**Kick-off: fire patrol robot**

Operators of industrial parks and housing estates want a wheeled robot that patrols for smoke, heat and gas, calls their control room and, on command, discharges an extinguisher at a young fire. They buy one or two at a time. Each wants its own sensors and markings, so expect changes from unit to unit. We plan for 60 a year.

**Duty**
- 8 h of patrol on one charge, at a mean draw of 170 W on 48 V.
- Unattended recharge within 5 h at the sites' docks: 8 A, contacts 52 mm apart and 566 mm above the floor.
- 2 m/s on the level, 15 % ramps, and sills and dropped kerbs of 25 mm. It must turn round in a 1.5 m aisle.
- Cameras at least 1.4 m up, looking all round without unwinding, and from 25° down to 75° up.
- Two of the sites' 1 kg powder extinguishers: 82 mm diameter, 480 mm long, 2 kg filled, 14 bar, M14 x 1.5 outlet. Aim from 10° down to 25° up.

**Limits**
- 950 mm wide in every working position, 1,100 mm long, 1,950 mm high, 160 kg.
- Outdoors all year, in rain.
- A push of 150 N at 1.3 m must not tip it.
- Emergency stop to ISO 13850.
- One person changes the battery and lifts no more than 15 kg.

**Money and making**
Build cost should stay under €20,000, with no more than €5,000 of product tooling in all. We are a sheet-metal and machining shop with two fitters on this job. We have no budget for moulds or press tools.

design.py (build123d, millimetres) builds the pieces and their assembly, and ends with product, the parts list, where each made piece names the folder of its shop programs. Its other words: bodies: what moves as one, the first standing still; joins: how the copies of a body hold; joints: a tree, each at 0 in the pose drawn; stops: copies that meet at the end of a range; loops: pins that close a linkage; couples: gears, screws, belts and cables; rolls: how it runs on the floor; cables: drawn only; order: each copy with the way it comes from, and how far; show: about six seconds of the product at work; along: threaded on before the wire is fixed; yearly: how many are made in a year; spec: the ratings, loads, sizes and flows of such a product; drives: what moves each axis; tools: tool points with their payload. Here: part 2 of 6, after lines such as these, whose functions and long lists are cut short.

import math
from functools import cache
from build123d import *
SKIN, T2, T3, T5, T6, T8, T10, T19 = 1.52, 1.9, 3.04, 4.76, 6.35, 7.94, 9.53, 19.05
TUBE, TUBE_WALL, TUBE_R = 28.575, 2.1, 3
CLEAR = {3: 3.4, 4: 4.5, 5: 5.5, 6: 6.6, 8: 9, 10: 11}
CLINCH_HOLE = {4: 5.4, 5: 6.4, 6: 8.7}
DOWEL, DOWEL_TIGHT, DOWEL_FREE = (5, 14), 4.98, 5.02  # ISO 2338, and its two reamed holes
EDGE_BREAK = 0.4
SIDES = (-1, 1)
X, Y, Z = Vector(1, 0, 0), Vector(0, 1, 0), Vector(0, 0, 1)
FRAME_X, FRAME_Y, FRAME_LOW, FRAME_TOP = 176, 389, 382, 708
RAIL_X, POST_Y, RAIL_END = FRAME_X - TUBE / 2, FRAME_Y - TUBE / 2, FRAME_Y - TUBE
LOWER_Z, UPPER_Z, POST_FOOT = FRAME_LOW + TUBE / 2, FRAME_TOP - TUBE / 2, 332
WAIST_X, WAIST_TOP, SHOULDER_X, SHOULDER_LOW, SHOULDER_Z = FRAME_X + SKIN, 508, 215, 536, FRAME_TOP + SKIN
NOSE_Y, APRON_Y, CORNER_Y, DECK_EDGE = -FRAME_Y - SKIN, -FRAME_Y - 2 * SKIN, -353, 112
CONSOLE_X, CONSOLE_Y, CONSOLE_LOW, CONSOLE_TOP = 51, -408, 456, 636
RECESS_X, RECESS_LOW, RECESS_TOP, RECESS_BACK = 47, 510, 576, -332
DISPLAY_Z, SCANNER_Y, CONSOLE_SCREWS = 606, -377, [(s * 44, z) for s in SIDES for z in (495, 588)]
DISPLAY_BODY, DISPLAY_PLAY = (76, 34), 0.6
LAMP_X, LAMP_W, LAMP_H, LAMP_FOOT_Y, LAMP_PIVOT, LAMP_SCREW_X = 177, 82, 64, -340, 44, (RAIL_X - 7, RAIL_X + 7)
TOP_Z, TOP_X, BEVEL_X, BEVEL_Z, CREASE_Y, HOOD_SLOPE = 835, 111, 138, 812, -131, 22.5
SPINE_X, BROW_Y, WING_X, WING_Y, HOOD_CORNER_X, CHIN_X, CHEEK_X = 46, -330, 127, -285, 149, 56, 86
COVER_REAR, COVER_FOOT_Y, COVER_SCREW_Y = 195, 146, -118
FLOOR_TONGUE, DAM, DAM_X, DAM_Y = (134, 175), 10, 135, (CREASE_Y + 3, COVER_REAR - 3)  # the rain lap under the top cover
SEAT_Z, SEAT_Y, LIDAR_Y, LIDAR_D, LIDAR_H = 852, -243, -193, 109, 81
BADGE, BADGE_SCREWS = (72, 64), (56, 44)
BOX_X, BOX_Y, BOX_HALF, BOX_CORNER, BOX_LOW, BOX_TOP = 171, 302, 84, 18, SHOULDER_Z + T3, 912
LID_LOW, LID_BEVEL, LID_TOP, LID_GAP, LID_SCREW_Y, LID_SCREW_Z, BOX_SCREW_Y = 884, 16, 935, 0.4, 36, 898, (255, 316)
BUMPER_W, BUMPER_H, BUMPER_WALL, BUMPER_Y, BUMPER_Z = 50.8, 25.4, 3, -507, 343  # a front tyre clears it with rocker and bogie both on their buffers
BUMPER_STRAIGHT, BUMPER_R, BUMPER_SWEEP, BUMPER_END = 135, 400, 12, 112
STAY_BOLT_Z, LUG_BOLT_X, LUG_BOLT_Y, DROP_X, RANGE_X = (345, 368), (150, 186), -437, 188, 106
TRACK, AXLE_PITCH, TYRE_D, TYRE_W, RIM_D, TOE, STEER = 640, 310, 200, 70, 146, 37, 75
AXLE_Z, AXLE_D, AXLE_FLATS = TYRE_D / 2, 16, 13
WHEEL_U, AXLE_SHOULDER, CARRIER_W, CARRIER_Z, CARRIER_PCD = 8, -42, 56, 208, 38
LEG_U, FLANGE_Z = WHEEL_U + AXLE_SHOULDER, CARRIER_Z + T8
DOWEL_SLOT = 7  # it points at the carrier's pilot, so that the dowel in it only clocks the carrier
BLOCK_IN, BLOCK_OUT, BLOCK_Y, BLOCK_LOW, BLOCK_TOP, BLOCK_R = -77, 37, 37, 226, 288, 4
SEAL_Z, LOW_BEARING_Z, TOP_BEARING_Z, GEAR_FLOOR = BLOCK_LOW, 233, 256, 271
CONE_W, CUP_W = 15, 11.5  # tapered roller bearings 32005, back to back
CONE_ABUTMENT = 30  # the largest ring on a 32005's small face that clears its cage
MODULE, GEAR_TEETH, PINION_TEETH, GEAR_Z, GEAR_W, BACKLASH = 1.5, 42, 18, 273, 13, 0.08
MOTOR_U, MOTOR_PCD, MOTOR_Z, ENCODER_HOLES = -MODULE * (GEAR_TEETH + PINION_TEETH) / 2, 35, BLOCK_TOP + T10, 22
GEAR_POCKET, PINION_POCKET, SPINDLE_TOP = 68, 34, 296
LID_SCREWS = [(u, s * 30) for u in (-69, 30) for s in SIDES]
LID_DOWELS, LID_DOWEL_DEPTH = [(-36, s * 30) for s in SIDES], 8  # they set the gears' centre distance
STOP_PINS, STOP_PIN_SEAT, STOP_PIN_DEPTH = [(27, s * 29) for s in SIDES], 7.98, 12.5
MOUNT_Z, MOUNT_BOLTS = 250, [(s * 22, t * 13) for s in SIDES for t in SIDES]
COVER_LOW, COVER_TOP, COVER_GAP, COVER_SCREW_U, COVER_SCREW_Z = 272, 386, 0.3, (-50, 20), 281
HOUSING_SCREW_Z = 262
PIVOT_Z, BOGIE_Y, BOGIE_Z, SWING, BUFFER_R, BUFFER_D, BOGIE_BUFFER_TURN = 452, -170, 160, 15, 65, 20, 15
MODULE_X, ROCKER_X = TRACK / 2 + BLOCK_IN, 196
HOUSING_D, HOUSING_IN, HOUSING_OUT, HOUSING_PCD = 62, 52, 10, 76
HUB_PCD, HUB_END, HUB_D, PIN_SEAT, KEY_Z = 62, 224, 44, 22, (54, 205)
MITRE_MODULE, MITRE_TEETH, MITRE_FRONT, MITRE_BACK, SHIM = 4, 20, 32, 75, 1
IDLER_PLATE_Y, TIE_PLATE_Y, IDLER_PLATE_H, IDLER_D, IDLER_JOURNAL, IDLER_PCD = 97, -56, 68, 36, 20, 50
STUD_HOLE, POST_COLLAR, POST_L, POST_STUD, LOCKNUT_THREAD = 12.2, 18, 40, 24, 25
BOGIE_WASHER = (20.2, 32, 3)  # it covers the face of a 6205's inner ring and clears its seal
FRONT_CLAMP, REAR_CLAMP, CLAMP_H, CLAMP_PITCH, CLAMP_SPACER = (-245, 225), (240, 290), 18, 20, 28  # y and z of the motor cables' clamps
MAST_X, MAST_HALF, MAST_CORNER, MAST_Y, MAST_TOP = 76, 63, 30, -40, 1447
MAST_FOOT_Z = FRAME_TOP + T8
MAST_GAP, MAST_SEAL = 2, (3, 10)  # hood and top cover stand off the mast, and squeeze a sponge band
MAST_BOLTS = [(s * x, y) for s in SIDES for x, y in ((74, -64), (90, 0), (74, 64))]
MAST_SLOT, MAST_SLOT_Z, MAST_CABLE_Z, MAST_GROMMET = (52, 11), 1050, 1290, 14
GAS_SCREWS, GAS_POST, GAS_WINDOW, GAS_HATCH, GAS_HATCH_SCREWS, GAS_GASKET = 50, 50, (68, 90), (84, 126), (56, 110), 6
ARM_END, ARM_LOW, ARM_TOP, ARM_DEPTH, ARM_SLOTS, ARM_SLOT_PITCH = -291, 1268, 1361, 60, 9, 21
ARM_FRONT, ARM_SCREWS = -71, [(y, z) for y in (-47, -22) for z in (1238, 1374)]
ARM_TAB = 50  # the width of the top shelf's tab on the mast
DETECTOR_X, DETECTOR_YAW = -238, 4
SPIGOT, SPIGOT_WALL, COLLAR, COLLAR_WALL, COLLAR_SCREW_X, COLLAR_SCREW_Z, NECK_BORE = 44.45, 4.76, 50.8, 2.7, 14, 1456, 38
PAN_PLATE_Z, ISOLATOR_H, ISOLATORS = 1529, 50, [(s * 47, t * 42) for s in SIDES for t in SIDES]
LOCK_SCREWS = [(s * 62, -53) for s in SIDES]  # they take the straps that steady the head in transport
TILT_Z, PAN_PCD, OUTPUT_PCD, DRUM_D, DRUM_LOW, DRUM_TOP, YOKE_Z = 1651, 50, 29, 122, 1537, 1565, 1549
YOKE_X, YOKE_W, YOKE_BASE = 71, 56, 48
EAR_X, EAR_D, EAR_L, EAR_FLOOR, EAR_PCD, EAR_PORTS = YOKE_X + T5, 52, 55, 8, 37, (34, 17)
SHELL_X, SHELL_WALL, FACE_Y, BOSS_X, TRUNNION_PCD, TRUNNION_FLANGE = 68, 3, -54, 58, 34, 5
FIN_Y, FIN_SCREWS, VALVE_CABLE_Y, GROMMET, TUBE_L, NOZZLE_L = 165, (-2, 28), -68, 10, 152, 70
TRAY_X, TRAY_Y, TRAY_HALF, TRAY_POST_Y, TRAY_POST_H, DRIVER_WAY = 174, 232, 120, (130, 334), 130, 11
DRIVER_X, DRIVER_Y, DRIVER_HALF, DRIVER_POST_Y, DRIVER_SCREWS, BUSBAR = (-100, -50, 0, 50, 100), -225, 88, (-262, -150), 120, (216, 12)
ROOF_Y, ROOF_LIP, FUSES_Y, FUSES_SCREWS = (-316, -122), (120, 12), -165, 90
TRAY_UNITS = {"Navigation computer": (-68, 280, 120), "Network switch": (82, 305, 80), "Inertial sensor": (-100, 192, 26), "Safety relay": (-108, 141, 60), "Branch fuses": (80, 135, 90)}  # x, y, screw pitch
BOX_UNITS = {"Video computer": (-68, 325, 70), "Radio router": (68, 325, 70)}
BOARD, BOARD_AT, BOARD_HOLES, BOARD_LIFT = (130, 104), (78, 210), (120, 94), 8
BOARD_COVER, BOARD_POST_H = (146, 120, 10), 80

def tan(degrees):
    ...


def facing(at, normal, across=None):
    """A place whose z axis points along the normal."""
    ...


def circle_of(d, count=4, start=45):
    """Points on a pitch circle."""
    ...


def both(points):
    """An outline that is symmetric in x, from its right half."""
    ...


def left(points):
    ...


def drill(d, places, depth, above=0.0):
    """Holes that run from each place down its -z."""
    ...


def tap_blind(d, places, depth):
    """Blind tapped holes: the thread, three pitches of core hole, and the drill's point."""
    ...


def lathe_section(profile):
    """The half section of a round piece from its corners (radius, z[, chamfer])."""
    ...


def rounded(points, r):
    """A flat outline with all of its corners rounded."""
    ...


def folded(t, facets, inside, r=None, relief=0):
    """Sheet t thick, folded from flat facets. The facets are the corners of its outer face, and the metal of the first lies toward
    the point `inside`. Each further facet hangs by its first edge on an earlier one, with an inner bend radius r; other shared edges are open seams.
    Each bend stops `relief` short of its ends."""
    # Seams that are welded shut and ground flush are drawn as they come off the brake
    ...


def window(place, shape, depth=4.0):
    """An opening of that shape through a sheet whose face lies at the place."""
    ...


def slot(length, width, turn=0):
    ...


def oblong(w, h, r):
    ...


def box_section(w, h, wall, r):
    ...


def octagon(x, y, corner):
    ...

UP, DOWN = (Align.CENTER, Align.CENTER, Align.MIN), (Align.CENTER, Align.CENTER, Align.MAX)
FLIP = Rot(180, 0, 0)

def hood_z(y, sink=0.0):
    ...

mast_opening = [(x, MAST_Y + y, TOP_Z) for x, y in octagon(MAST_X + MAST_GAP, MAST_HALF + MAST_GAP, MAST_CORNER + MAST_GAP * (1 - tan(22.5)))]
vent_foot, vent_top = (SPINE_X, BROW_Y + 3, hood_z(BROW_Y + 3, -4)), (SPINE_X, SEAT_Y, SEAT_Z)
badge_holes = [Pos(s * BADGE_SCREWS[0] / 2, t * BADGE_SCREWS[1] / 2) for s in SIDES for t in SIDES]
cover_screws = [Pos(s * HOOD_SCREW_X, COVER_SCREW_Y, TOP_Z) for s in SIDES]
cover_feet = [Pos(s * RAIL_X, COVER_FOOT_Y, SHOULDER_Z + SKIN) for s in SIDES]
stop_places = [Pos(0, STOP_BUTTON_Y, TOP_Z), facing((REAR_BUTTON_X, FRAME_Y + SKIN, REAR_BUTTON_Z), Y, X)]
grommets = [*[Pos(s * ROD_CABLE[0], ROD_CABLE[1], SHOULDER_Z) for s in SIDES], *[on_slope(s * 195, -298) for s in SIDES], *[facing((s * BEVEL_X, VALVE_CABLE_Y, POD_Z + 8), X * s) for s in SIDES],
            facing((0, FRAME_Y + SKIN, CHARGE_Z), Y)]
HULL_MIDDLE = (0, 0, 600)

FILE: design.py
def make_lidar_seat():
    """The spine on the hood: three speaker slots in front, the lidar on top."""
    rear = (SPINE_X, CREASE_Y - 3, SEAT_Z)
    wall = [vent_top, rear, (SPINE_X, rear[1], hood_z(rear[1])), (SPINE_X, vent_foot[1] + 2, hood_z(vent_foot[1] + 2)), vent_foot]
    run = Vector(vent_top) - Vector(vent_foot)
    with BuildPart() as seat:
        add(folded(SKIN, [both([vent_top, rear]), [*left([vent_top]), vent_top, vent_foot, *left([vent_foot])], wall, left(wall)], (0, -200, 800)))
        for part in (0.28, 0.51, 0.74):
            window(facing(Vector(0, *vent_foot[1:]) + run * part, X.cross(run), X), slot(60, 7))
        drill(CLEAR[6], [Pos(0, LIDAR_Y, SEAT_Z)], 2)
        drill(4.2, [Pos(s * 32, LIDAR_Y, SEAT_Z) for s in SIDES], 2)
        drill(16, [Pos(0, LIDAR_Y + 32, SEAT_Z)], 2)
    return seat.part


def make_badge_plate():
    with BuildPart() as plate:
        with BuildSketch():
            RectangleRounded(*BADGE, 4)
            with Locations(*badge_holes):
                Circle(CLEAR[4] / 2, mode=Mode.SUBTRACT)
        extrude(amount=SKIN)
    return plate.part


def make_top_cover():
    front, bend_y, low = CREASE_Y + 1, COVER_REAR - (TOP_Z - BEVEL_Z), SHOULDER_Z + SKIN
    a, b, c, d = (TOP_X, front, TOP_Z), (TOP_X, bend_y, TOP_Z), (BEVEL_X, COVER_REAR, BEVEL_Z), (BEVEL_X, front, BEVEL_Z)
    e, f = [(BEVEL_X, COVER_FOOT_Y + s * 25, low) for s in (1, -1)]
    side = MAST_X + MAST_GAP + 0.3
    mast = [mast_opening[3], (side, *mast_opening[2][1:]), (side, front, TOP_Z)]
    half = [[a, b, c, d], [d, c, (BEVEL_X, COVER_REAR, low), e, f, (BEVEL_X, front, low)], [e, f, (FRAME_X - 2, f[1], low), (FRAME_X - 2, e[1], low)]]
    rear = [[*left([b]), b, c, *left([c])], [*left([c]), c, (BEVEL_X, COVER_REAR, low), (-BEVEL_X, COVER_REAR, low)]]
    with BuildPart() as cover:
        add(folded(SKIN, [both([*mast, a, b]), *half, *map(left, half), *rear], HULL_MIDDLE))
        window(facing((0, COVER_REAR, BOX_LOW), Y, X), Pos(0, 2) * oblong(2 * BEVEL_X + 2, 6, 0.1), SKIN + 0.1)  # the rear wall ends over the tongue of the box's floor
        drill(CLEAR[5], cover_screws + cover_feet, 2)
        drill(GROMMET, grommets[4:6], 2)
        drill(22.5, stop_places[:1], 2)
    return cover.part


def make_console():
    """Bezel of the battery display, with the recess for the low scanner; y = 0 is the nose panel's face."""
    front, back, wall = CONSOLE_Y - NOSE_Y, RECESS_BACK - NOSE_Y, 3
    with BuildPart() as console:
        with BuildSketch(Plane.XZ), Locations((0, (CONSOLE_LOW + CONSOLE_TOP) / 2)):
            RectangleRounded(2 * CONSOLE_X, CONSOLE_TOP - CONSOLE_LOW, 3)
        extrude(amount=-front)
        chamfer(console.edges().group_by(Axis.Y)[0], 2)
        with BuildSketch(Plane.XZ), Locations((0, (RECESS_LOW + RECESS_TOP) / 2 - 0.5)):
            RectangleRounded(2 * RECESS_X + 5, RECESS_TOP - RECESS_LOW + 6, 3)
        extrude(amount=-back - wall)
        with BuildSketch(Plane.XZ.offset(-back)), Locations((0, (RECESS_LOW + RECESS_TOP) / 2)):
            RectangleRounded(2 * RECESS_X, RECESS_TOP - RECESS_LOW, 2)
        extrude(amount=back - front, mode=Mode.SUBTRACT)
        with BuildSketch(Plane.XZ):
            with Locations((0, (CONSOLE_LOW + RECESS_LOW) / 2)):
                RectangleRounded(74, RECESS_LOW - CONSOLE_LOW - 10, 4)
        extrude(amount=-front - wall, mode=Mode.SUBTRACT)
        with BuildSketch(Plane.XZ), Locations((0, DISPLAY_Z)):
            Rectangle(*[side + DISPLAY_PLAY for side in DISPLAY_BODY])
        extrude(amount=-front, mode=Mode.SUBTRACT)
        drill(5, [facing((x, 0, z), Y) for x, z in CONSOLE_SCREWS], 10)
        drill(CLEAR[3], [Pos(s * 25, SCANNER_Y - NOSE_Y + 6, RECESS_LOW) for s in SIDES], 4)
        drill(10, [facing((0, back + wall, RECESS_LOW + 8), Y)], wall)
        drill(5, [facing((0, front, RECESS_LOW - 13), -Y)], wall)  # drain and buzzer port
    return console.part


def make_lamp_bracket():
    x = LAMP_W / 2 + T2
    a, b = (x, -13, 0), (x, 13, 0)
    ear = [a, b, (x, 13, LAMP_PIVOT + 3), (x, 6, LAMP_PIVOT + 10), (x, -6, LAMP_PIVOT + 10), (x, -13, LAMP_PIVOT + 3)]
    with BuildPart() as bracket:
        add(folded(T2, [both([a, b]), ear, left(ear)], (0, 0, 10)))
        drill(CLEAR[5], [Pos(s * (LAMP_X - u), 0, T2) for s in SIDES for u in LAMP_SCREW_X], T2)
        drill(CLEAR[5], [facing((x, 0, LAMP_PIVOT), X)], 2 * x)
    return bracket.part


# ---------------------------------------------------------------- rear box, about the middle of its floor
lid_screws = [facing((s * (BOX_X + SKIN + LID_GAP), t * LID_SCREW_Y, LID_SCREW_Z - BOX_LOW), X * s) for t in SIDES for s in SIDES]


def make_box_floor():
    """Its tongue reaches in under the top cover's rear wall, and carries the dam that keeps the rain out there."""
    tongue, front = FLOOR_TONGUE[0], COVER_REAR + 2 - BOX_Y
    with BuildPart() as floor:
        with BuildSketch(Plane.XY.offset(-T3)):
            add(rounded(both([(tongue, FLOOR_TONGUE[1] - BOX_Y), (tongue, front), (FRAME_X + 2, front), (FRAME_X + 2, FRAME_Y + SKIN - BOX_Y)]), 2))
            with Locations((0, -55)):
                SlotOverall(200, 26, mode=Mode.SUBTRACT)
            with Locations(*[(s * RAIL_X, y - BOX_Y) for s in SIDES for y in BOX_SCREW_Y]):
                Circle(CLEAR[5] / 2, mode=Mode.SUBTRACT)
            with Locations(*[(x + s * pitch / 2, y - BOX_Y) for x, y, pitch in BOX_UNITS.values() for s in SIDES]):
                Circle(CLEAR[4] / 2, mode=Mode.SUBTRACT)
        extrude(amount=T3)
    return floor.part


def make_box_wall():
    """Half of the wall; the other half is the same piece turned round."""
    plan = [(BOX_CORNER - BOX_X, -BOX_HALF), (BOX_X - BOX_CORNER, -BOX_HALF), (BOX_X, BOX_CORNER - BOX_HALF), (BOX_X, 0)]
    strips = [[(*a, 0), (*a, BOX_TOP - BOX_LOW), (*b, BOX_TOP - BOX_LOW), (*b, 0)] for a, b in zip(plan, plan[1:])]
    with BuildPart() as wall:
        add(folded(SKIN, [*strips, *map(left, strips[1:])], (0, 0, 50)))
        drill(CLINCH_HOLE[4], lid_screws[:2], 4)
    return wall.part


def make_box_lid():
    grow = SKIN + LID_GAP
    rim = octagon(BOX_X + grow, BOX_HALF + grow, BOX_CORNER + 0.5)
    top = [(*p, LID_TOP - BOX_LOW) for p in octagon(BOX_X + grow - LID_BEVEL, BOX_HALF + grow - LID_BEVEL, BOX_CORNER + 0.5)]
    mid, low = [(*p, LID_TOP - LID_BEVEL - BOX_LOW) for p in rim], [(*p, LID_LOW - BOX_LOW) for p in rim]
    bands = [[a[k - 1], a[k], b[k], b[k - 1]] for a, b in ((top, mid), (mid, low)) for k in range(8)]
    with BuildPart() as lid:
        add(folded(SKIN, [top, *bands], (0, 0, 0), relief=1))
        drill(CLEAR[4], lid_screws, 2)
        drill(12.2, [Pos(0, 0, LID_TOP - BOX_LOW)], 2)
    return lid.part


# ---------------------------------------------------------------- bumper, about the middle of its tube
def bumper_station(s, turn, run=0.0):
    """A place on the bumper's centre line, so many degrees into its bend and so far beyond it; x runs outward."""
    return Pos(s * BUMPER_STRAIGHT, BUMPER_R) * Rot(0, 0, s * turn) * Pos(s * run, -BUMPER_R) * Rot(0, 0, 90 - s * 90)


DROP_TURN = math.degrees((DROP_X - BUMPER_STRAIGHT) / BUMPER_R)
drop_holes = [bumper_station(s, DROP_TURN) * Pos(0, 0, -BUMPER_H / 2) * FLIP for s in SIDES]
range_holes = [Pos(s * RANGE_X, -10, -BUMPER_H / 2) * FLIP for s in SIDES]


def make_bumper():
    section = box_section(BUMPER_W, BUMPER_H, BUMPER_WALL, 4)
    with BuildPart() as bumper:
        extrude(Plane.YZ * section, BUMPER_STRAIGHT, dir=X)
        revolve(Plane.YZ.offset(BUMPER_STRAIGHT) * section, Axis((BUMPER_STRAIGHT, BUMPER_R, 0), Z), BUMPER_SWEEP)
        end = bumper_station(1, BUMPER_SWEEP)
        extrude(end * Plane.YZ.location * section, BUMPER_END, dir=Plane(end).x_dir)
        mirror(about=Plane.YZ)
        drill(18, drop_holes, 5)
        drill(12, range_holes, 5)
    return bumper.part


LUG_Z = BUMPER_Z - BUMPER_H / 2 - T5 / 2


def make_bumper_lug():
    """Its tongue is welded under the bumper, between the sensors."""
    inner, outer, rear = LUG_BOLT_X[0] - 18, LUG_BOLT_X[1] + 14, LUG_BOLT_Y - BUMPER_Y + 13
    with BuildPart() as lug:
        with BuildSketch():
            add(rounded([(inner, -10), (DROP_X - 18, -10), (DROP_X - 18, 22), (outer, 42), (outer, rear), (inner, rear)], 6))
            with Locations(*[(x, LUG_BOLT_Y - BUMPER_Y) for x in LUG_BOLT_X]):
                Circle(CLEAR[8] / 2, mode=Mode.SUBTRACT)
        extrude(amount=T5 / 2, both=True)
    return lug.part


def make_bumper_stay():
    """An angle between a front post and a lug; its origin is the foot of the post's front face."""
    z, reach, x = LUG_Z - T5 / 2 - POST_FOOT, LUG_BOLT_Y + FRAME_Y - 13, LUG_BOLT_X[1] - RAIL_X + 11
    a, top = (TUBE / 2 + 16, 0, z - T5), STAY_BOLT_Z[1] + 9 - POST_FOOT
    with BuildPart() as stay:
        add(folded(T5, [both([a, (TUBE / 2, 0, top)]), [*left([a]), a, (x, -22, a[2]), (x, reach, a[2]), (-x, reach, a[2]), (-x, -22, a[2])]], (0, -10, 10), 7))
        drill(CLEAR[8], [facing((0, -T5, h - POST_FOOT), -Y) for h in STAY_BOLT_Z], T5)
        drill(CLEAR[8], [Pos(s * (u - RAIL_X), LUG_BOLT_Y + FRAME_Y, z) for s in SIDES for u in LUG_BOLT_X], T5)
    return stay.part


# ---------------------------------------------------------------- equipment trays
def tray(half):
    a, b = (TRAY_X - 34, -half, 0), (TRAY_X - 34, half, 0)
    lip = [*left([b]), b, (b[0], b[1], 20), (-b[0], b[1], 20)]
    return folded(T3, [both([a, (TRAY_X, -half, 0), (TRAY_X, half, 0), b]), lip], (0, 0, 10), 4)


tray_posts = [Pos(s * RAIL_X, y - TRAY_Y, T3) for s in SIDES for y in TRAY_POST_Y]
driver_posts = [Pos(-s * RAIL_X, DRIVER_Y - y, T3) for s in SIDES for y in DRIVER_POST_Y]  # the driver tray stands turned round, its sockets toward the rear
driver_screws = [Pos(x, s * DRIVER_SCREWS / 2, 0) * FLIP for x in DRIVER_X for s in SIDES]
roof_screws = [Pos(s * RAIL_X, y, SKIN) for s in SIDES for y in DRIVER_POST_Y]
fuse_screws = [Pos(s * FUSES_SCREWS / 2, FUSES_Y) * FLIP for s in SIDES]
tray_unit_screws = [Pos(x + s * pitch / 2, y - TRAY_Y, 0) * FLIP for x, y, pitch in TRAY_UNITS.values() for s in SIDES]
board_holes = [Pos(s * BOARD_HOLES[0] / 2, t * BOARD_HOLES[1] / 2) for s in (-1, 0, 1) for t in SIDES]
board_corners = board_holes[:2] + board_holes[4:]
board_place = Pos(BOARD_AT[0], BOARD_AT[1] - TRAY_Y, BOARD_LIFT)


def make_driver_tray():
    """Heat spreader for the five motor drivers."""
    with BuildPart() as plate:
        add(tray(DRIVER_HALF))
        drill(CLEAR[5], driver_posts, T3)
        drill(CLEAR[4], driver_screws, T3)
    return plate.part


def roof(x, front, rear, lip_x, lip):
    """A sheet on z = 0 with a drip lip folded down at its front and its rear."""
    a, b = (lip_x, front, SKIN), (lip_x, rear, SKIN)
    wings = [(x, front, SKIN), (x, rear, SKIN)] * (x > lip_x)
    lips = [[*left([p]), p, (lip_x, p[1], SKIN - lip), (-lip_x, p[1], SKIN - lip)] for p in (a, b)]
    return folded(SKIN, [both([a, *wings, b]), *lips], (0, 0, -lip))


def make_driver_roof():
    """Keeps drips and tools off the drivers and their busbars, and holds the sealed fuse block up to the front hatch."""
    with BuildPart() as sheet:
        add(roof(TRAY_X, *ROOF_Y, *ROOF_LIP))
        drill(CLEAR[5], roof_screws, SKIN)
        drill(CLEAR[4], fuse_screws, SKIN)
    return sheet.part


def make_board_cover():
    """Stands on four posts over the safety board, and overhangs it all round; the leads come in from the sides."""
    w, d, lip = BOARD_COVER
    with BuildPart() as sheet:
        add(roof(w / 2, -d / 2, d / 2, w / 2, lip))
        drill(CLEAR[3], [p * Pos(0, 0, SKIN) for p in board_corners], SKIN)
    return sheet.part


def make_busbar():
    """Takes one pole of the drives' supply along all five drivers: 23 mm2 for 60 A."""
    with BuildPart() as bar:
        with BuildSketch():
            RectangleRounded(*BUSBAR, 2)
            with Locations(*[(x, 0) for x in DRIVER_X]):
                Circle(CLEAR[4] / 2, mode=Mode.SUBTRACT)
        extrude(amount=T2)
    return bar.part


def make_computer_tray():
    with BuildPart() as plate:
        add(tray(TRAY_HALF))
        drill(CLEAR[5], tray_posts, T3)
        drill(CLEAR[4], tray_unit_screws, T3)
        drill(4.2, [board_place * p for p in board_holes], BOARD_LIFT)
        window(Pos(-30, -TRAY_HALF + 45), oblong(70, 60, 10))
    return plate.part


def make_safety_board():
    """CAN node that releases the extinguishers and watches the computer; it also shares out and fuses the 24 V rail, before and behind the safety relay."""
    with BuildPart() as board:
        with BuildSketch():
            Rectangle(*BOARD)
            with Locations(*board_holes):
                Circle(1.6, mode=Mode.SUBTRACT)
        extrude(amount=1.6)
    return board.part


# ---------------------------------------------------------------- rocker-bogie
# The bearing seats are those of a 6205: 25 x 52 x 15.
HOUSING_LAND = (15 - HOUSING_IN, HOUSING_OUT - 15)
PIVOT_SEAT = 51.98
PIVOT_HOUSING = [(PIVOT_SEAT / 2, HOUSING_OUT, 0.5), (44, HOUSING_OUT, 0.5), (44, 0, 0.5), (HOUSING_D / 2 - 0.02, 0), (HOUSING_D / 2 - 0.02, -HOUSING_IN, 1),
                 (PIVOT_SEAT / 2, -HOUSING_IN, 0.5), (PIVOT_SEAT / 2, HOUSING_LAND[0]), (23, HOUSING_LAND[0]), (23, HOUSING_LAND[1]), (PIVOT_SEAT / 2, HOUSING_LAND[1])]
BEARING_GAP = HOUSING_LAND[1] - HOUSING_LAND[0]
SPINDLE_GAP = TOP_BEARING_Z - LOW_BEARING_Z - CONE_W - SHIM
BEARING_SPACER, SPINDLE_SPACER = [[(12.6, 0, 0.3), (12.6, gap, 0.3), (r, gap, 0.3), (r, 0, 0.3)] for r, gap in ((15.5, BEARING_GAP), (CONE_ABUTMENT / 2, SPINDLE_GAP))]
HUB_NOSE, ROCKER_FACE, BEAM_X = FRAME_X + HOUSING_OUT, ROCKER_X + T19, MODULE_X - T8


def threaded_end(d, pitch, shoulder, tip):
    """The corners of a threaded end with its relief, from the shoulder to the axis at the tip."""
    way, core = math.copysign(1, tip - shoulder), d / 2 - 0.75 * pitch
    return [(core, shoulder), (core, shoulder + way * 2 * pitch), (d / 2, shoulder + way * 2 * pitch), (d / 2, tip, 0.75 * pitch), (0, tip)]


SHAFT_TIP = HUB_END + LOCKNUT_THREAD
HALF_SHAFT = [(0, MITRE_FRONT + 1), (12.49, MITRE_FRONT + 1, 1), (12.49, MITRE_BACK + SHIM), (16, MITRE_BACK + SHIM, 0.5), (16, FRAME_X - HOUSING_IN, 0.5), (12.5, FRAME_X - HOUSING_IN),
              (12.5, HUB_END - 3, 1), *threaded_end(20, 1.5, HUB_END - 3, SHAFT_TIP)]
# The hub's neck leaves a wall of 3 over the keyway; a short land, which the keyway cuts right through, bears on the bearing's inner ring alone
HUB_NECK_D, HUB_LAND_D, HUB_LAND = 39, 31, 1.5
ROCKER_HUB = [(12.51, HUB_NOSE, 0.5), (HUB_LAND_D / 2, HUB_NOSE, 0.3), (HUB_LAND_D / 2, HUB_NOSE + HUB_LAND), (HUB_NECK_D / 2, HUB_NOSE + HUB_LAND, 0.5), (HUB_NECK_D / 2, ROCKER_X - 1),
              (HUB_D / 2 - 0.02, ROCKER_X - 1, 1), (HUB_D / 2 - 0.02, ROCKER_FACE), (39.5, ROCKER_FACE, 0.5), (39.5, HUB_END, 0.5), (12.51, HUB_END, 0.5)]
PIN_START, PIN_SHOULDER, PIN_END = ROCKER_X - 13, BEAM_X - HOUSING_OUT, BEAM_X + HOUSING_IN
PIN_NUT = PIN_END + BOGIE_WASHER[2]
PIN_TIP = PIN_NUT + LOCKNUT_THREAD
BOGIE_PIN = [*threaded_end(20, 1.5, ROCKER_X + 3, PIN_START)[::-1], (PIN_SEAT / 2 - 0.02, ROCKER_X + 3, 0.5), (PIN_SEAT / 2 - 0.02, ROCKER_FACE), (16.5, ROCKER_FACE, 0.5), (16.5, PIN_SHOULDER, 0.5), (12.5, PIN_SHOULDER),
             (12.5, PIN_END - 3, 1), *threaded_end(20, 1.5, PIN_END - 3, PIN_TIP)]
STOP_POST = [*threaded_end(12, 1.5, 0, -POST_STUD)[::-1], (12, 0, 0.5), (12, POST_COLLAR, 0.5), (5.95, POST_COLLAR), (5.95, POST_L, 0.5), (0, POST_L)]
BOGIE_AT, REAR_PAD = (BOGIE_Y, BOGIE_Z - PIVOT_Z), (AXLE_PITCH, MOUNT_Z - PIVOT_Z)
BOGIE_BUFFER, = circle_of(2 * BUFFER_R, 1, BOGIE_BUFFER_TURN)
SHAFT_KEY, SPINDLE_KEY = (8, 7, 25), (6, 6, 12)  # DIN 6885 A: width, height, length
CENTRE_DEPTH = 3.5


def centre_hole(z, turn=Rot()):
    with Locations(Pos(0, 0, z) * turn):
        Cone(0, CENTRE_DEPTH * tan(30), CENTRE_DEPTH, align=DOWN, mode=Mode.SUBTRACT)


def make_pivot_housing():
    with BuildPart() as housing:
        revolve(lathe_section(PIVOT_HOUSING), Axis.Z)
        drill(CLEAR[6], [Pos(*p, HOUSING_OUT) for p in circle_of(HOUSING_PCD)], HOUSING_OUT)
    return housing.part


def make_bearing_spacer():
    with BuildPart() as spacer:
        revolve(lathe_section(BEARING_SPACER), Axis.Z)
    return spacer.part


def make_stop_post():
    """Carries the buffer that ends a swing; a tommy bar holds it while its nut is tightened."""
    with BuildPart() as post:
        revolve(lathe_section(STOP_POST), Axis.Z)
        drill(5, [facing((12, 0, POST_COLLAR / 2), X)], 24)
    return post.part


def key_place(d, z, key):
    """The middle of a keyseat's floor, on the +x side of a shaft."""
    return facing((d / 2 - key[1] / 2 - 0.5, 0, z), X, Z)


def make_half_shaft():
    with BuildPart() as shaft:
        revolve(lathe_section(HALF_SHAFT), Axis.Z)
        centre_hole(SHAFT_TIP)
        for z in KEY_Z:
            extrude(key_place(25, z, SHAFT_KEY) * slot(SHAFT_KEY[2], SHAFT_KEY[0]), SHAFT_KEY[1], mode=Mode.SUBTRACT)
    return shaft.part


def keyway(d, key):
    """A hub's keyway, from the axis toward +x."""
    Box(d / 2 + key[1] / 2 - 0.2, key[0], 1000, align=(Align.MIN, Align.CENTER, Align.CENTER), mode=Mode.SUBTRACT)


def make_rocker_hub():
    with BuildPart() as hub:
        revolve(lathe_section(ROCKER_HUB), Axis.Z)
        keyway(25, SHAFT_KEY)
        drill(CLEAR[8], [Pos(*p, HUB_END) for p in circle_of(HUB_PCD)], HUB_END - ROCKER_FACE)
    return hub.part


def make_bogie_pin():
    with BuildPart() as pin:
        revolve(lathe_section(BOGIE_PIN), Axis.Z)
        centre_hole(PIN_TIP)
    return pin.part


IDLER_FLANGE, IDLER_SHOULDER, IDLER_TIP = IDLER_PLATE_Y + T10, MITRE_BACK + 2 + SHIM, TIE_PLATE_Y - 2 * T5 - 2
IDLER_PIN = [(0, IDLER_TIP), (IDLER_JOURNAL / 2 - 0.03, IDLER_TIP, 1), (IDLER_JOURNAL / 2 - 0.03, IDLER_SHOULDER), (IDLER_D / 2 - 0.02, IDLER_SHOULDER, 1), (IDLER_D / 2 - 0.02, IDLER_FLANGE),
             (31, IDLER_FLANGE, 0.5), (31, IDLER_FLANGE + 6, 0.5), (0, IDLER_FLANGE + 6)]


def make_idler_pin():
    with BuildPart() as pin:
        revolve(lathe_section(IDLER_PIN), Axis.Z)
        centre_hole(IDLER_TIP, FLIP)
        drill(CLEAR[6], [Pos(*p, IDLER_FLANGE + 6) for p in circle_of(IDLER_PCD)], 6)
    return pin.part


def rocker_outline():
    (bx, by), (px, py) = BOGIE_AT, REAR_PAD
    return rounded([(-26, 44), (92, 44), (px - 10, py + 30), (px + 36, py + 30), (px + 36, py - 26), (px - 36, py - 26), (70, -46), (14, -46),
                    (bx + 68, by + 66), (bx + 88, by + 30), (bx + 88, by - 24), (bx - 42, by - 24)], 16)


def stop_slots():
    half = SWING - math.degrees(1 / BUFFER_R)
    with BuildSketch() as slots:
        for centre, turn in (((0, 0), 0), (BOGIE_AT, BOGIE_BUFFER_TURN)):
            SlotArc(Edge.make_circle(BUFFER_R, Plane((*centre, 0)), turn - half, turn + half), BUFFER_D + 2)
    return slots.faces()


def make_rocker():
    """x runs to the rear and y up from the pivot. It is thick against side loads at the tyres. The curved slots meet the buffers at the ends of the swing."""
    with BuildPart() as rocker:
        with BuildSketch():
            add(rocker_outline())
            add(stop_slots(), mode=Mode.SUBTRACT)
            Circle(HUB_D / 2, mode=Mode.SUBTRACT)
            with Locations(*circle_of(HUB_PCD)):
                Circle(4, mode=Mode.SUBTRACT)
            with Locations(BOGIE_AT):
                Circle(PIN_SEAT / 2, mode=Mode.SUBTRACT)
            with Locations(REAR_PAD), Locations(*MOUNT_BOLTS):
                Circle(CLEAR[8] / 2, mode=Mode.SUBTRACT)
            with Locations((REAR_CLAMP[0], REAR_CLAMP[1] - PIVOT_Z)):
                Circle(3, mode=Mode.SUBTRACT)
        extrude(amount=T19)
        chamfer([e for side in (0, -1) for e in rocker.edges().group_by(Axis.Z)[side] if not e.is_closed], EDGE_BREAK)
        chamfer([e for e in rocker.edges().group_by(Axis.Z)[-1] if e.is_closed and e.radius > CLEAR[8]], 0.5)
    return rocker.part


def make_bogie_beam():
    """Its arms rise from the pivot to the pads of two wheel modules."""
    end, pad, middle = AXLE_PITCH / 2 + 36, MOUNT_Z - BOGIE_Z, -AXLE_PITCH / 2 - BOGIE_Y
    arm = lambda s: [(s * 28, -47), *[(middle + s * x, pad + y) for x, y in ((126, -25), (end, -25), (end, 26), (102, 26))], (s * 14, 48)]
    with BuildPart() as beam:
        with BuildSketch():
            add(rounded(arm(1) + arm(-1)[::-1], 10))
            Circle(HOUSING_D / 2, mode=Mode.SUBTRACT)
            with Locations(*circle_of(HOUSING_PCD), (FRONT_CLAMP[0] - BOGIE_Y, FRONT_CLAMP[1] - BOGIE_Z)):
                Circle(3, mode=Mode.SUBTRACT)
            with Locations(BOGIE_BUFFER):
                Circle(STUD_HOLE / 2, mode=Mode.SUBTRACT)
            with Locations(*[(middle + s * AXLE_PITCH / 2 + y, pad + z) for s in SIDES for y, z in MOUNT_BOLTS]):
                Circle(CLEAR[8] / 2, mode=Mode.SUBTRACT)
        extrude(amount=T8)
    return beam.part


REAR_SPACER = (63.5, 44.45, MODULE_X - ROCKER_FACE)


def make_rear_spacer():
    with BuildPart() as spacer:
        Box(*REAR_SPACER, align=UP)
        drill(CLEAR[8], [Pos(*p, REAR_SPACER[2]) for p in MOUNT_BOLTS], REAR_SPACER[2])
    return spacer.part


# ---------------------------------------------------------------- wheel module: the origin lies on the floor under the steering axis, x runs outward
mount_holes = [facing((BLOCK_IN, y, MOUNT_Z + z), -X) for y, z in MOUNT_BOLTS]
cover_holes = [facing((u, s * BLOCK_Y, COVER_SCREW_Z), Y * s) for s in SIDES for u in COVER_SCREW_U]
housing_holes = [facing((COVER_SCREW_U[0], s * BLOCK_Y, HOUSING_SCREW_Z), Y * s) for s in SIDES]  # under the cover's rim, for an earth strap or a cable clip

carrier_holes = [Pos(*p, FLANGE_Z) * FLIP for p in circle_of(CARRIER_PCD)]
carrier_dowels = [Pos(*p, FLANGE_Z) * FLIP for p in circle_of(CARRIER_PCD, 2, 90)]  # a spindle has its pilot and one of them, a leg block both
motor_holes = [Pos(MOTOR_U + x, y) for x, y in circle_of(MOTOR_PCD)]
BLOCK = (BLOCK_OUT - BLOCK_IN, 2 * BLOCK_Y)
BLOCK_MIDDLE = ((BLOCK_IN + BLOCK_OUT) / 2, 0)
BEARING_SEAT, BEARING_LAND = 46.98, 41  # 32005: 25 x 47 x 15, and a lip seal 30 x 47 x 7


def make_steering_housing():
    with BuildPart() as housing:
        with BuildSketch(Plane.XY.offset(BLOCK_LOW)), Locations(BLOCK_MIDDLE):
            RectangleRounded(*BLOCK, BLOCK_R)
        extrude(amount=BLOCK_TOP - BLOCK_LOW)
        # Inside
        drill(GEAR_POCKET, [Pos(0, 0, BLOCK_TOP)], BLOCK_TOP - GEAR_FLOOR)
        drill(PINION_POCKET, [Pos(MOTOR_U, 0, BLOCK_TOP)], BLOCK_TOP - GEAR_FLOOR)
        drill(BEARING_LAND, [Pos(0, 0, BLOCK_TOP)], BLOCK_TOP - BLOCK_LOW)
        drill(BEARING_SEAT, [Pos(0, 0, GEAR_FLOOR)], GEAR_FLOOR - TOP_BEARING_Z)
        drill(BEARING_SEAT, [Pos(0, 0, BLOCK_LOW) * FLIP], LOW_BEARING_Z + CONE_W - BLOCK_LOW)
        chamfer([e for e in housing.edges().filter_by(GeomType.CIRCLE) if abs(e.radius - BEARING_SEAT / 2) < 0.01 and round(e.center().Z) in (BLOCK_LOW, GEAR_FLOOR)], 0.5)
        tap_blind(4, [Pos(*p, BLOCK_TOP) for p in LID_SCREWS], 10)
        drill(DOWEL_TIGHT, [Pos(*p, BLOCK_TOP) for p in LID_DOWELS], LID_DOWEL_DEPTH + 0.5)
        tap_blind(8, mount_holes, 16)
        tap_blind(4, cover_holes[::2] + housing_holes, 8)
        drill(4, cover_holes[1::2], 14)
        drill(STOP_PIN_SEAT, [Pos(*p, BLOCK_LOW) * FLIP for p in STOP_PINS], STOP_PIN_DEPTH)
    return housing.part


LID_SINK = 4.5


def make_housing_lid():
    with BuildPart() as lid:
        with BuildSketch():
            with Locations(BLOCK_MIDDLE):
                RectangleRounded(*BLOCK, BLOCK_R)
            Circle(15, mode=Mode.SUBTRACT)
            with Locations((MOTOR_U, 0)):
                Circle(12.5, mode=Mode.SUBTRACT)
            with Locations(*LID_SCREWS, *motor_holes):
                Circle(CLEAR[4] / 2, mode=Mode.SUBTRACT)
            with Locations(*LID_DOWELS):
                Circle(DOWEL_FREE / 2, mode=Mode.SUBTRACT)
            with Locations((0, -ENCODER_HOLES), (0, ENCODER_HOLES)):
                Circle(1.5, mode=Mode.SUBTRACT)
        extrude(amount=T10)
        drill(7.5, [p * FLIP for p in motor_holes], LID_SINK)
    return lid.part


GEAR_TOP = GEAR_Z + GEAR_W
SPINDLE = [(0, CARRIER_Z + 3), (5.98, CARRIER_Z + 3, 0.5), (5.98, FLANGE_Z), (25, FLANGE_Z, 0.5), (25, BLOCK_LOW - 2, 0.5), (15, BLOCK_LOW - 2), (15, LOW_BEARING_Z, 0.5), (12.5, LOW_BEARING_Z),
           (12.5, GEAR_FLOOR - 0.5, 0.5), (9.99, GEAR_FLOOR - 0.5), (9.99, GEAR_TOP - 1, 0.3), *threaded_end(16, 1.5, GEAR_TOP - 1, SPINDLE_TOP)]
SPINDLE_KEY_Z, MAGNET_SEAT = (GEAR_FLOOR + GEAR_TOP - 1) / 2, (6.1, 3)
MAGNET_LIFT = 9
MAGNET_HOLDER = [(0, -2.7), (3, -2.7, 0.3), (3, 0), (5.5, 0, 0.3), (5.5, MAGNET_LIFT, 0.3), (0, MAGNET_LIFT)]


def make_spindle():
    with BuildPart() as spindle:
        revolve(lathe_section(SPINDLE), Axis.Z)
        drill(6, carrier_holes, BLOCK_LOW - 2 - FLANGE_Z)
        drill(DOWEL_TIGHT, carrier_dowels[:1], BLOCK_LOW - 2 - FLANGE_Z)
        drill(MAGNET_SEAT[0], [Pos(0, 0, SPINDLE_TOP)], MAGNET_SEAT[1])
        extrude(key_place(20, SPINDLE_KEY_Z, SPINDLE_KEY) * slot(SPINDLE_KEY[2], SPINDLE_KEY[0]), SPINDLE_KEY[1], mode=Mode.SUBTRACT)
    return spindle.part


def make_magnet_holder():
    """Brass: it holds the encoder's diametral magnet 6 clear of the steel spindle."""
    with BuildPart() as holder:
        revolve(lathe_section(MAGNET_HOLDER), Axis.Z)
        drill(MAGNET_SEAT[0], [Pos(0, 0, MAGNET_LIFT)], MAGNET_SEAT[1])
    return holder.part


def make_spindle_spacer():
    """Between the inner rings, which need 8.00 to 8.64. The shim on it is chosen for each pair, so that the tight nut leaves the rollers just without play."""
    with BuildPart() as spacer:
        revolve(lathe_section(SPINDLE_SPACER), Axis.Z)
    return spacer.part


def flank(module, teeth, backlash):
    """One involute flank from root to tip: radius, and half the angle of the tooth there."""
    pitch = module * teeth / 2
    base, root, tip = pitch * math.cos(math.radians(20)), pitch - 1.25 * module, pitch + module
    involute = lambda r: math.tan(a := math.acos(min(base / r, 1))) - a
    start = max(base, root)
    radii = [root] * (root < base) + [start + (tip - start) * (k / 4) ** 1.4 for k in range(5)]
    return [(r, (math.pi * module / 2 - backlash) / (2 * pitch) + involute(pitch) - involute(r)) for r in radii]


def spur_outline(teeth):
    """A tooth gap lies on +x."""
    side, edges = flank(MODULE, teeth, BACKLASH), []
    at = lambda r, a: (r * math.cos(a), r * math.sin(a))
    for k in range(teeth):
        mid, step = (k + 0.5) * math.tau / teeth, math.tau / teeth
        up, down = [at(r, mid - a) for r, a in side], [at(r, mid + a) for r, a in side]
        for points in (up, down):
            edges += [Edge.make_line(*points[:2])] * (len(side) > 5) + [Edge.make_spline([Vector(p) for p in points[-5:]])]
        edges += [Edge.make_three_point_arc(up[-1], at(side[-1][0], mid), down[-1]), Edge.make_three_point_arc(down[0], at(side[0][0], mid + step / 2), at(side[0][0], mid + step - side[0][1]))]
    return Face(Wire(edges))


GEAR_BORE, PINION_BORE = 20, 10
GEAR_BLANK = [(GEAR_BORE / 2, GEAR_FLOOR, 0.5), (15.5, GEAR_FLOOR, 0.3), (15.5, GEAR_Z, 0.8), (MODULE * (GEAR_TEETH / 2 + 1), GEAR_Z), (MODULE * (GEAR_TEETH / 2 + 1), GEAR_TOP), (GEAR_BORE / 2, GEAR_TOP, 0.5)]
PINION_BLANK = [(PINION_BORE / 2, GEAR_Z - 1, 0.3), (MODULE * (PINION_TEETH / 2 + 1), GEAR_Z - 1), (MODULE * (PINION_TEETH / 2 + 1), GEAR_TOP + 1), (PINION_BORE / 2, GEAR_TOP + 1, 0.3)]
MOTOR_KEY = (3, 3, 12)


def make_steering_gear():
    with BuildPart() as gear:
        revolve(lathe_section(GEAR_BLANK), Axis.Z)
        extrude(Plane.XY.offset(GEAR_FLOOR) * spur_outline(GEAR_TEETH), GEAR_W + 3, dir=Z, mode=Mode.INTERSECT)
        keyway(GEAR_BORE, SPINDLE_KEY)
    return gear.part


def make_pinion():
    with BuildPart() as pinion:
        revolve(lathe_section(PINION_BLANK), Axis.Z)
        extrude(Plane.XY.offset(GEAR_FLOOR) * spur_outline(PINION_TEETH), GEAR_W + 4, dir=Z, mode=Mode.INTERSECT)
        keyway(PINION_BORE, MOTOR_KEY)
    return pinion.part


axle_place = facing((LEG_U - T8, 0, AXLE_Z), -X, Y)


def dowel_slot():
    return carrier_dowels[0] * slot(DOWEL_SLOT, DOWEL_FREE, 90)


def make_carrier():
    """A spindle's pilot or a leg block's second dowel places it, and the dowel in the slot clocks it."""
    w, u = CARRIER_W / 2, LEG_U - T8
    a, b = (u, -w, FLANGE_Z), (u, w, FLANGE_Z)
    with BuildPart() as carrier:
        add(folded(T8, [[a, b, (w, w, FLANGE_Z), (w, -w, FLANGE_Z)], [a, b, (u, w, AXLE_Z - w), (u, -w, AXLE_Z - w)]], (0, 0, 0), 15))
        fillet(carrier.edges().filter_by(Axis.Z).group_by(Axis.X)[-1] + carrier.edges().filter_by(Axis.X).group_by(Axis.Z)[0], w - 1)
        drill(12, [Pos(0, 0, FLANGE_Z)], T8)
        drill(CLEAR[6], [p * FLIP for p in carrier_holes], T8)
        drill(DOWEL_FREE, [carrier_dowels[1] * FLIP], T8)
        extrude(dowel_slot(), T8, mode=Mode.SUBTRACT)
        with BuildSketch(axle_place):  # takes the hub motor's flatted axle
            Circle(AXLE_D / 2 + 0.15)
            Rectangle(AXLE_FLATS + 0.3, 2 * AXLE_D, mode=Mode.INTERSECT)
        extrude(amount=-T8, mode=Mode.SUBTRACT)
    return carrier.part


LEG_POCKET, LEG_POCKET_AT, LEG_POCKET_FLOOR = (84, 58, 9), (-13, 0), 242


def make_leg_block():
    """Stands in for the steering housing on the middle axle."""
    with BuildPart() as block:
        with BuildSketch(Plane.XY.offset(FLANGE_Z)), Locations(BLOCK_MIDDLE):
            RectangleRounded(*BLOCK, BLOCK_R)
        extrude(amount=BLOCK_TOP - FLANGE_Z)
        with BuildSketch(Plane.XY.offset(BLOCK_TOP)), Locations(LEG_POCKET_AT):
            RectangleRounded(*LEG_POCKET)
        extrude(amount=LEG_POCKET_FLOOR - BLOCK_TOP, mode=Mode.SUBTRACT)
        tap_blind(6, carrier_holes, 14)
        drill(DOWEL_TIGHT, carrier_dowels, DOWEL[1] / 2 + 0.5)
        tap_blind(8, mount_holes, 14)
        drill(4, cover_holes + housing_holes, 12)
        drill(12, [Pos(0, 0, FLANGE_Z) * FLIP], LEG_POCKET_FLOOR - FLANGE_Z)
    return block.part


COVER_OUT, COVER_Y = BLOCK_OUT + SKIN + COVER_GAP, BLOCK_Y + COVER_GAP
COVER_PROFILE = [(BLOCK_IN, 336), (BLOCK_IN, COVER_TOP), (-22, COVER_TOP), (19, 365), (COVER_OUT, 340), (COVER_OUT, COVER_LOW)]


def make_module_cover():
    strips = [[(u, -COVER_Y, z), (u, COVER_Y, z), (v, COVER_Y, h), (v, -COVER_Y, h)] for (u, z), (v, h) in zip(COVER_PROFILE, COVER_PROFILE[1:])]
    with BuildPart() as cover:
        add(folded(SKIN, strips, (0, 0, 350)))
    return cover.part


def make_cover_cheek():
    with BuildPart() as cheek:
        with BuildSketch():
            add(rounded([(BLOCK_IN, COVER_LOW), *COVER_PROFILE[1:]], 2 * SKIN))
            with Locations(*[(u, COVER_SCREW_Z) for u in COVER_SCREW_U]):
                Circle(CLEAR[4] / 2, mode=Mode.SUBTRACT)
        extrude(amount=SKIN)
    return cheek.part

# ---------------------------------------------------------------- mast, about its axis
MAST_PLAN = octagon(MAST_X, MAST_HALF, MAST_CORNER)
MAST_LOW, MAST_HIGH = MAST_FOOT_Z + T6, MAST_TOP - T5
arm_screws = [facing((-MAST_X - T3, y - MAST_Y, z), -X) for y, z in ARM_SCREWS]
gas_hatch = facing((0, MAST_HALF, MAST_SLOT_Z), Y, X)
gas_holes, gas_hatch_holes = [Pos(s * GAS_SCREWS / 2, 0) for s in SIDES], [Pos(s * GAS_HATCH_SCREWS[0] / 2, t * GAS_HATCH_SCREWS[1] / 2) for s in SIDES for t in SIDES]
earth_screw = facing((MAST_CORNER / 2 - MAST_X, MAST_CORNER / 2 - MAST_HALF, 1314), (-1, -1, 0))


def mast_wall(a, b):
    return [(*a, MAST_LOW), (*a, MAST_HIGH), (*b, MAST_HIGH), (*b, MAST_LOW)]


def make_mast_front():
    """Front, two chamfers and both sides; the back is welded in along the rear edges."""
    half = [mast_wall(*MAST_PLAN[:2]), mast_wall(*MAST_PLAN[1:3])]
    with BuildPart() as mast:
        add(folded(SKIN, [mast_wall(MAST_PLAN[-1], MAST_PLAN[0]), *half, *map(left, half)], (0, 0, 1000)))
        window(facing((0, -MAST_HALF, MAST_SLOT_Z), -Y, X), slot(*MAST_SLOT))  # air inlet of the gas sensor
        drill(CLINCH_HOLE[5], arm_screws, T3 + SKIN)
        drill(CLINCH_HOLE[4], [earth_screw], SKIN)
        drill(MAST_GROMMET, [facing((-MAST_X, 0, MAST_CABLE_Z), -X)], SKIN)
    return mast.part


def make_mast_back():
    wing = mast_wall(MAST_PLAN[3], (MAST_PLAN[2][0] - SKIN / 2, MAST_PLAN[2][1] + SKIN / 2))
    with BuildPart() as mast:
        add(folded(SKIN, [mast_wall(*MAST_PLAN[3:5]), wing, left(wing)], (0, 0, 1000)))
        window(gas_hatch, oblong(*GAS_WINDOW, 5))
        drill(CLINCH_HOLE[4], [gas_hatch * p for p in gas_hatch_holes], SKIN)
    return mast.part


def make_sensor_hatch():
    """Carries the gas sensor on two posts, and presses its gasket round the mast's inlet; four screws bring it out for calibration."""
    with BuildPart() as plate:
        with BuildSketch():
            RectangleRounded(*GAS_HATCH, 6)
            with Locations(*gas_holes, *gas_hatch_holes):
                Circle(CLEAR[4] / 2, mode=Mode.SUBTRACT)
        extrude(amount=SKIN)
    return plate.part


def make_mast_foot():
    with BuildPart() as foot:
        with BuildSketch():
            RectangleRounded(202, 156, 10)
            add(rounded(octagon(66, 53, 27), 6), mode=Mode.SUBTRACT)
            with Locations(*MAST_BOLTS):
                Circle(CLEAR[8] / 2, mode=Mode.SUBTRACT)
        extrude(amount=T6)
    return foot.part


def make_mast_cap():
    with BuildPart() as cap:
        with BuildSketch():
            add(rounded(MAST_PLAN, 2 * SKIN))
            Circle(NECK_BORE / 2, mode=Mode.SUBTRACT)
        extrude(amount=T5)
    return cap.part


collar_screws = [facing((s * COLLAR_SCREW_X, t * COLLAR / 2, COLLAR_SCREW_Z - MAST_TOP), Y * t) for t in SIDES for s in SIDES]
MOUNT_PLATE_Z = PAN_PLATE_Z - ISOLATOR_H - T5
COLLAR_H = MOUNT_PLATE_Z - MAST_TOP


def make_mast_spigot():
    with BuildPart() as spigot:
        extrude(box_section(SPIGOT, SPIGOT, SPIGOT_WALL, 6), COLLAR_H, dir=Z)
        drill(4, collar_screws, 9)
    return spigot.part


def make_mount_collar():
    with BuildPart() as collar:
        extrude(Pos(0, 0, 3) * box_section(COLLAR, COLLAR, COLLAR_WALL, 4), COLLAR_H - 3, dir=Z)
        drill(CLEAR[4], collar_screws, 4)
    return collar.part


def make_mount_plate():
    with BuildPart() as plate:
        with BuildSketch():
            RectangleRounded(134, 116, 6)
            Circle(NECK_BORE / 2, mode=Mode.SUBTRACT)
            with Locations(*ISOLATORS):
                Circle(CLEAR[6] / 2, mode=Mode.SUBTRACT)
            with Locations(*LOCK_SCREWS):
                Circle(1.5, mode=Mode.SUBTRACT)
        extrude(amount=T5)
    return plate.part


def make_pan_plate():
    with BuildPart() as plate:
        with BuildSketch():
            RectangleRounded(122, 112, 12)
            Circle(20.2, mode=Mode.SUBTRACT)
            with Locations(*ISOLATORS):
                Circle(3, mode=Mode.SUBTRACT)
            with Locations(*circle_of(PAN_PCD)):
                Circle(CLEAR[4] / 2, mode=Mode.SUBTRACT)
        extrude(amount=T5)
    return plate.part


detector_place = Pos(DETECTOR_X, ARM_FRONT + ARM_DEPTH / 2 - MAST_Y, ARM_TOP) * Rot(0, 0, -DETECTOR_YAW)
detector_screws = [detector_place * Pos(s * 22, 0, -T3) * FLIP for s in SIDES]


def make_detector_bracket():
    """The web's foot takes the lower screws. A tab on the top shelf takes the upper ones, so that the shelf braces the arm fore and aft."""
    x, y = -MAST_X, ARM_FRONT - MAST_Y
    web = [(ARM_END, y, ARM_LOW), (x, y, ARM_LOW), (x, y, ARM_TOP), (ARM_END, y, ARM_TOP)]
    web[1:3] = [(x - 13, y, ARM_LOW), web[1], (x, y, ARM_LOW + 13), (x, y, ARM_TOP - 13), web[2], (x - 13, y, ARM_TOP)]
    shelf = lambda a, b, depth: [a, b, (b[0], y + depth, b[2]), (a[0], y + depth, a[2])]
    low, high, rear = ARM_SCREWS[0][1] - 10, ARM_SCREWS[1][1] + 10, y + ARM_DEPTH
    foot = [web[3], web[4], (x, rear, web[4][2]), (x, rear, low), (x, y, low)]
    tab = [(x - T3, v, z) for v, z in ((rear - ARM_TAB, ARM_TOP), (rear, ARM_TOP), (rear, high), (rear - ARM_TAB, high))]
    top = [web[7], web[6], (web[6][0], rear - ARM_TAB, ARM_TOP), *tab[:2], (ARM_END, rear, ARM_TOP)]
    with BuildPart() as bracket:
        add(folded(T3, [web, top, shelf(*web[:2], 28), foot, tab], (-150, 0, 1300)))
        for k in range(ARM_SLOTS):
            window(facing((ARM_END + 21 + k * ARM_SLOT_PITCH, y, (ARM_LOW + ARM_TOP) / 2 + 1), -Y, X), slot(64, 16, 90))
        drill(CLEAR[5], arm_screws + detector_screws, T3)
        drill(MAST_GROMMET, [facing((x - T3, 0, MAST_CABLE_Z), -X), detector_place * FLIP * Pos(0, 0, T3)], T3)
    return bracket.part


# ---------------------------------------------------------------- head
# The pan drum and the yoke stand on the mast's axis; the other pieces lie about the tilt axis.
DISH_LOW, DISH_R, CHANNEL, CHANNEL_Z, OUTPUT_D = YOKE_Z + 4, (30, 57), 9, YOKE_Z - 7, 38
PAN_DRUM = [(7, DRUM_LOW + 2), (OUTPUT_D / 2, DRUM_LOW + 2), (OUTPUT_D / 2, DRUM_LOW, 0.3), (DRUM_D / 2, DRUM_LOW, 1), (DRUM_D / 2, DRUM_TOP, 1), (DISH_R[1], DRUM_TOP), (DISH_R[0], DISH_LOW), (7, DISH_LOW)]
yoke_screws = [Pos(*p, YOKE_Z + T5) for p in circle_of(OUTPUT_PCD)]
TRUNNION_SCREWS = circle_of(TRUNNION_PCD, 4, 0)


def make_pan_drum():
    with BuildPart() as drum:
        revolve(lathe_section(PAN_DRUM), Axis.Z)
        with Locations((0, 0, YOKE_Z)):
            Box(DRUM_D + 2, YOKE_W + 0.4, 30, align=UP, mode=Mode.SUBTRACT)
        with Locations((0, 0, CHANNEL_Z)):  # cable way under the yoke
            Box(DRUM_D + 2, CHANNEL, 30, align=UP, mode=Mode.SUBTRACT)
        drill(CLEAR[4], yoke_screws, 20)
    return drum.part


def make_yoke():
    w, knee = YOKE_W / 2, YOKE_Z + EAR_X - YOKE_BASE - 2
    line = [(YOKE_BASE + 2, YOKE_Z), (EAR_X, knee), (EAR_X, TILT_Z + w)]
    half = [[(x, -w, z), (x, w, z), (u, w, h), (u, -w, h)] for (x, z), (u, h) in zip(line, line[1:])]
    with BuildPart() as yoke:
        add(folded(T5, [both(half[0][:2]), *half, *map(left, half)], (0, 0, TILT_Z), 6))
        fillet(yoke.edges().filter_by(Axis.X).group_by(Axis.Z)[-1], w - 1)
        drill(CLEAR[4], yoke_screws, T5)
        for s in SIDES:
            arm = facing((s * EAR_X, 0, TILT_Z), X * s, Y)
            drill(22, [arm], T5)
            drill(3, [arm * Pos(*p) for p in circle_of(EAR_PCD)], T5)
            drill(CLEAR[6], [arm * Pos(*p) for p in TRUNNION_SCREWS], T5)  # the driver's way to the trunnion's screws
    return yoke.part


# The seat is that of a 6803: 17 x 26 x 5. The cap screws in on M46 x 1.
EAR_THREAD, EAR_THREAD_L = 46, 8
SIDE_DRUM = [(12.995, 0, 0.3), (EAR_D / 2, 0, 0.5), (EAR_D / 2, EAR_L, 0.5), (EAR_THREAD / 2, EAR_L), (EAR_THREAD / 2, EAR_L - EAR_THREAD_L - 1), (22.45, EAR_L - EAR_THREAD_L - 1), (22.45, EAR_FLOOR), (11.5, EAR_FLOOR), (11.5, 5), (12.995, 5)]
DRUM_CAP = [(0, 3), (EAR_D / 2, 3, 1.5), (EAR_D / 2, 0), *threaded_end(EAR_THREAD, 1, 0, -EAR_THREAD_L)]
ear_ports = [facing((0, s * EAR_D / 2, z), Y * s, Z) for s, z in zip(SIDES, EAR_PORTS)]
TRUNNION_TIP = EAR_X + EAR_FLOOR - 0.5
TRUNNION = [(4, BOSS_X - TRUNNION_FLANGE, 0.5), (20.5, BOSS_X - TRUNNION_FLANGE, 0.3), (20.5, BOSS_X), (9.75, BOSS_X), (9.75, EAR_X), (8.5, EAR_X), (8.5, TRUNNION_TIP, 0.3), (4, TRUNNION_TIP)]
TONGUE = (4, 2.5)


def make_side_drum():
    with BuildPart() as drum:
        revolve(lathe_section(SIDE_DRUM), Axis.Z)
        drill(CLEAR[3], [Pos(*p, EAR_FLOOR) for p in circle_of(EAR_PCD)], EAR_FLOOR)
        drill(8, ear_ports, 5)
    return drum.part


def make_drum_cap():
    with BuildPart() as cap:
        revolve(lathe_section(DRUM_CAP), Axis.Z)
        drill(3, [Pos(s * 15, 0, 3) for s in SIDES], 3)  # for a pin spanner
    return cap.part


def make_trunnion():
    with BuildPart() as trunnion:
        revolve(lathe_section(TRUNNION), Axis.Z)
        drill(3, [Pos(*p, BOSS_X) for p in TRUNNION_SCREWS], TRUNNION_FLANGE)
        with Locations((0, 0, TRUNNION_TIP)):
            Box(20, TONGUE[0], TONGUE[1], align=DOWN, mode=Mode.SUBTRACT)
    return trunnion.part
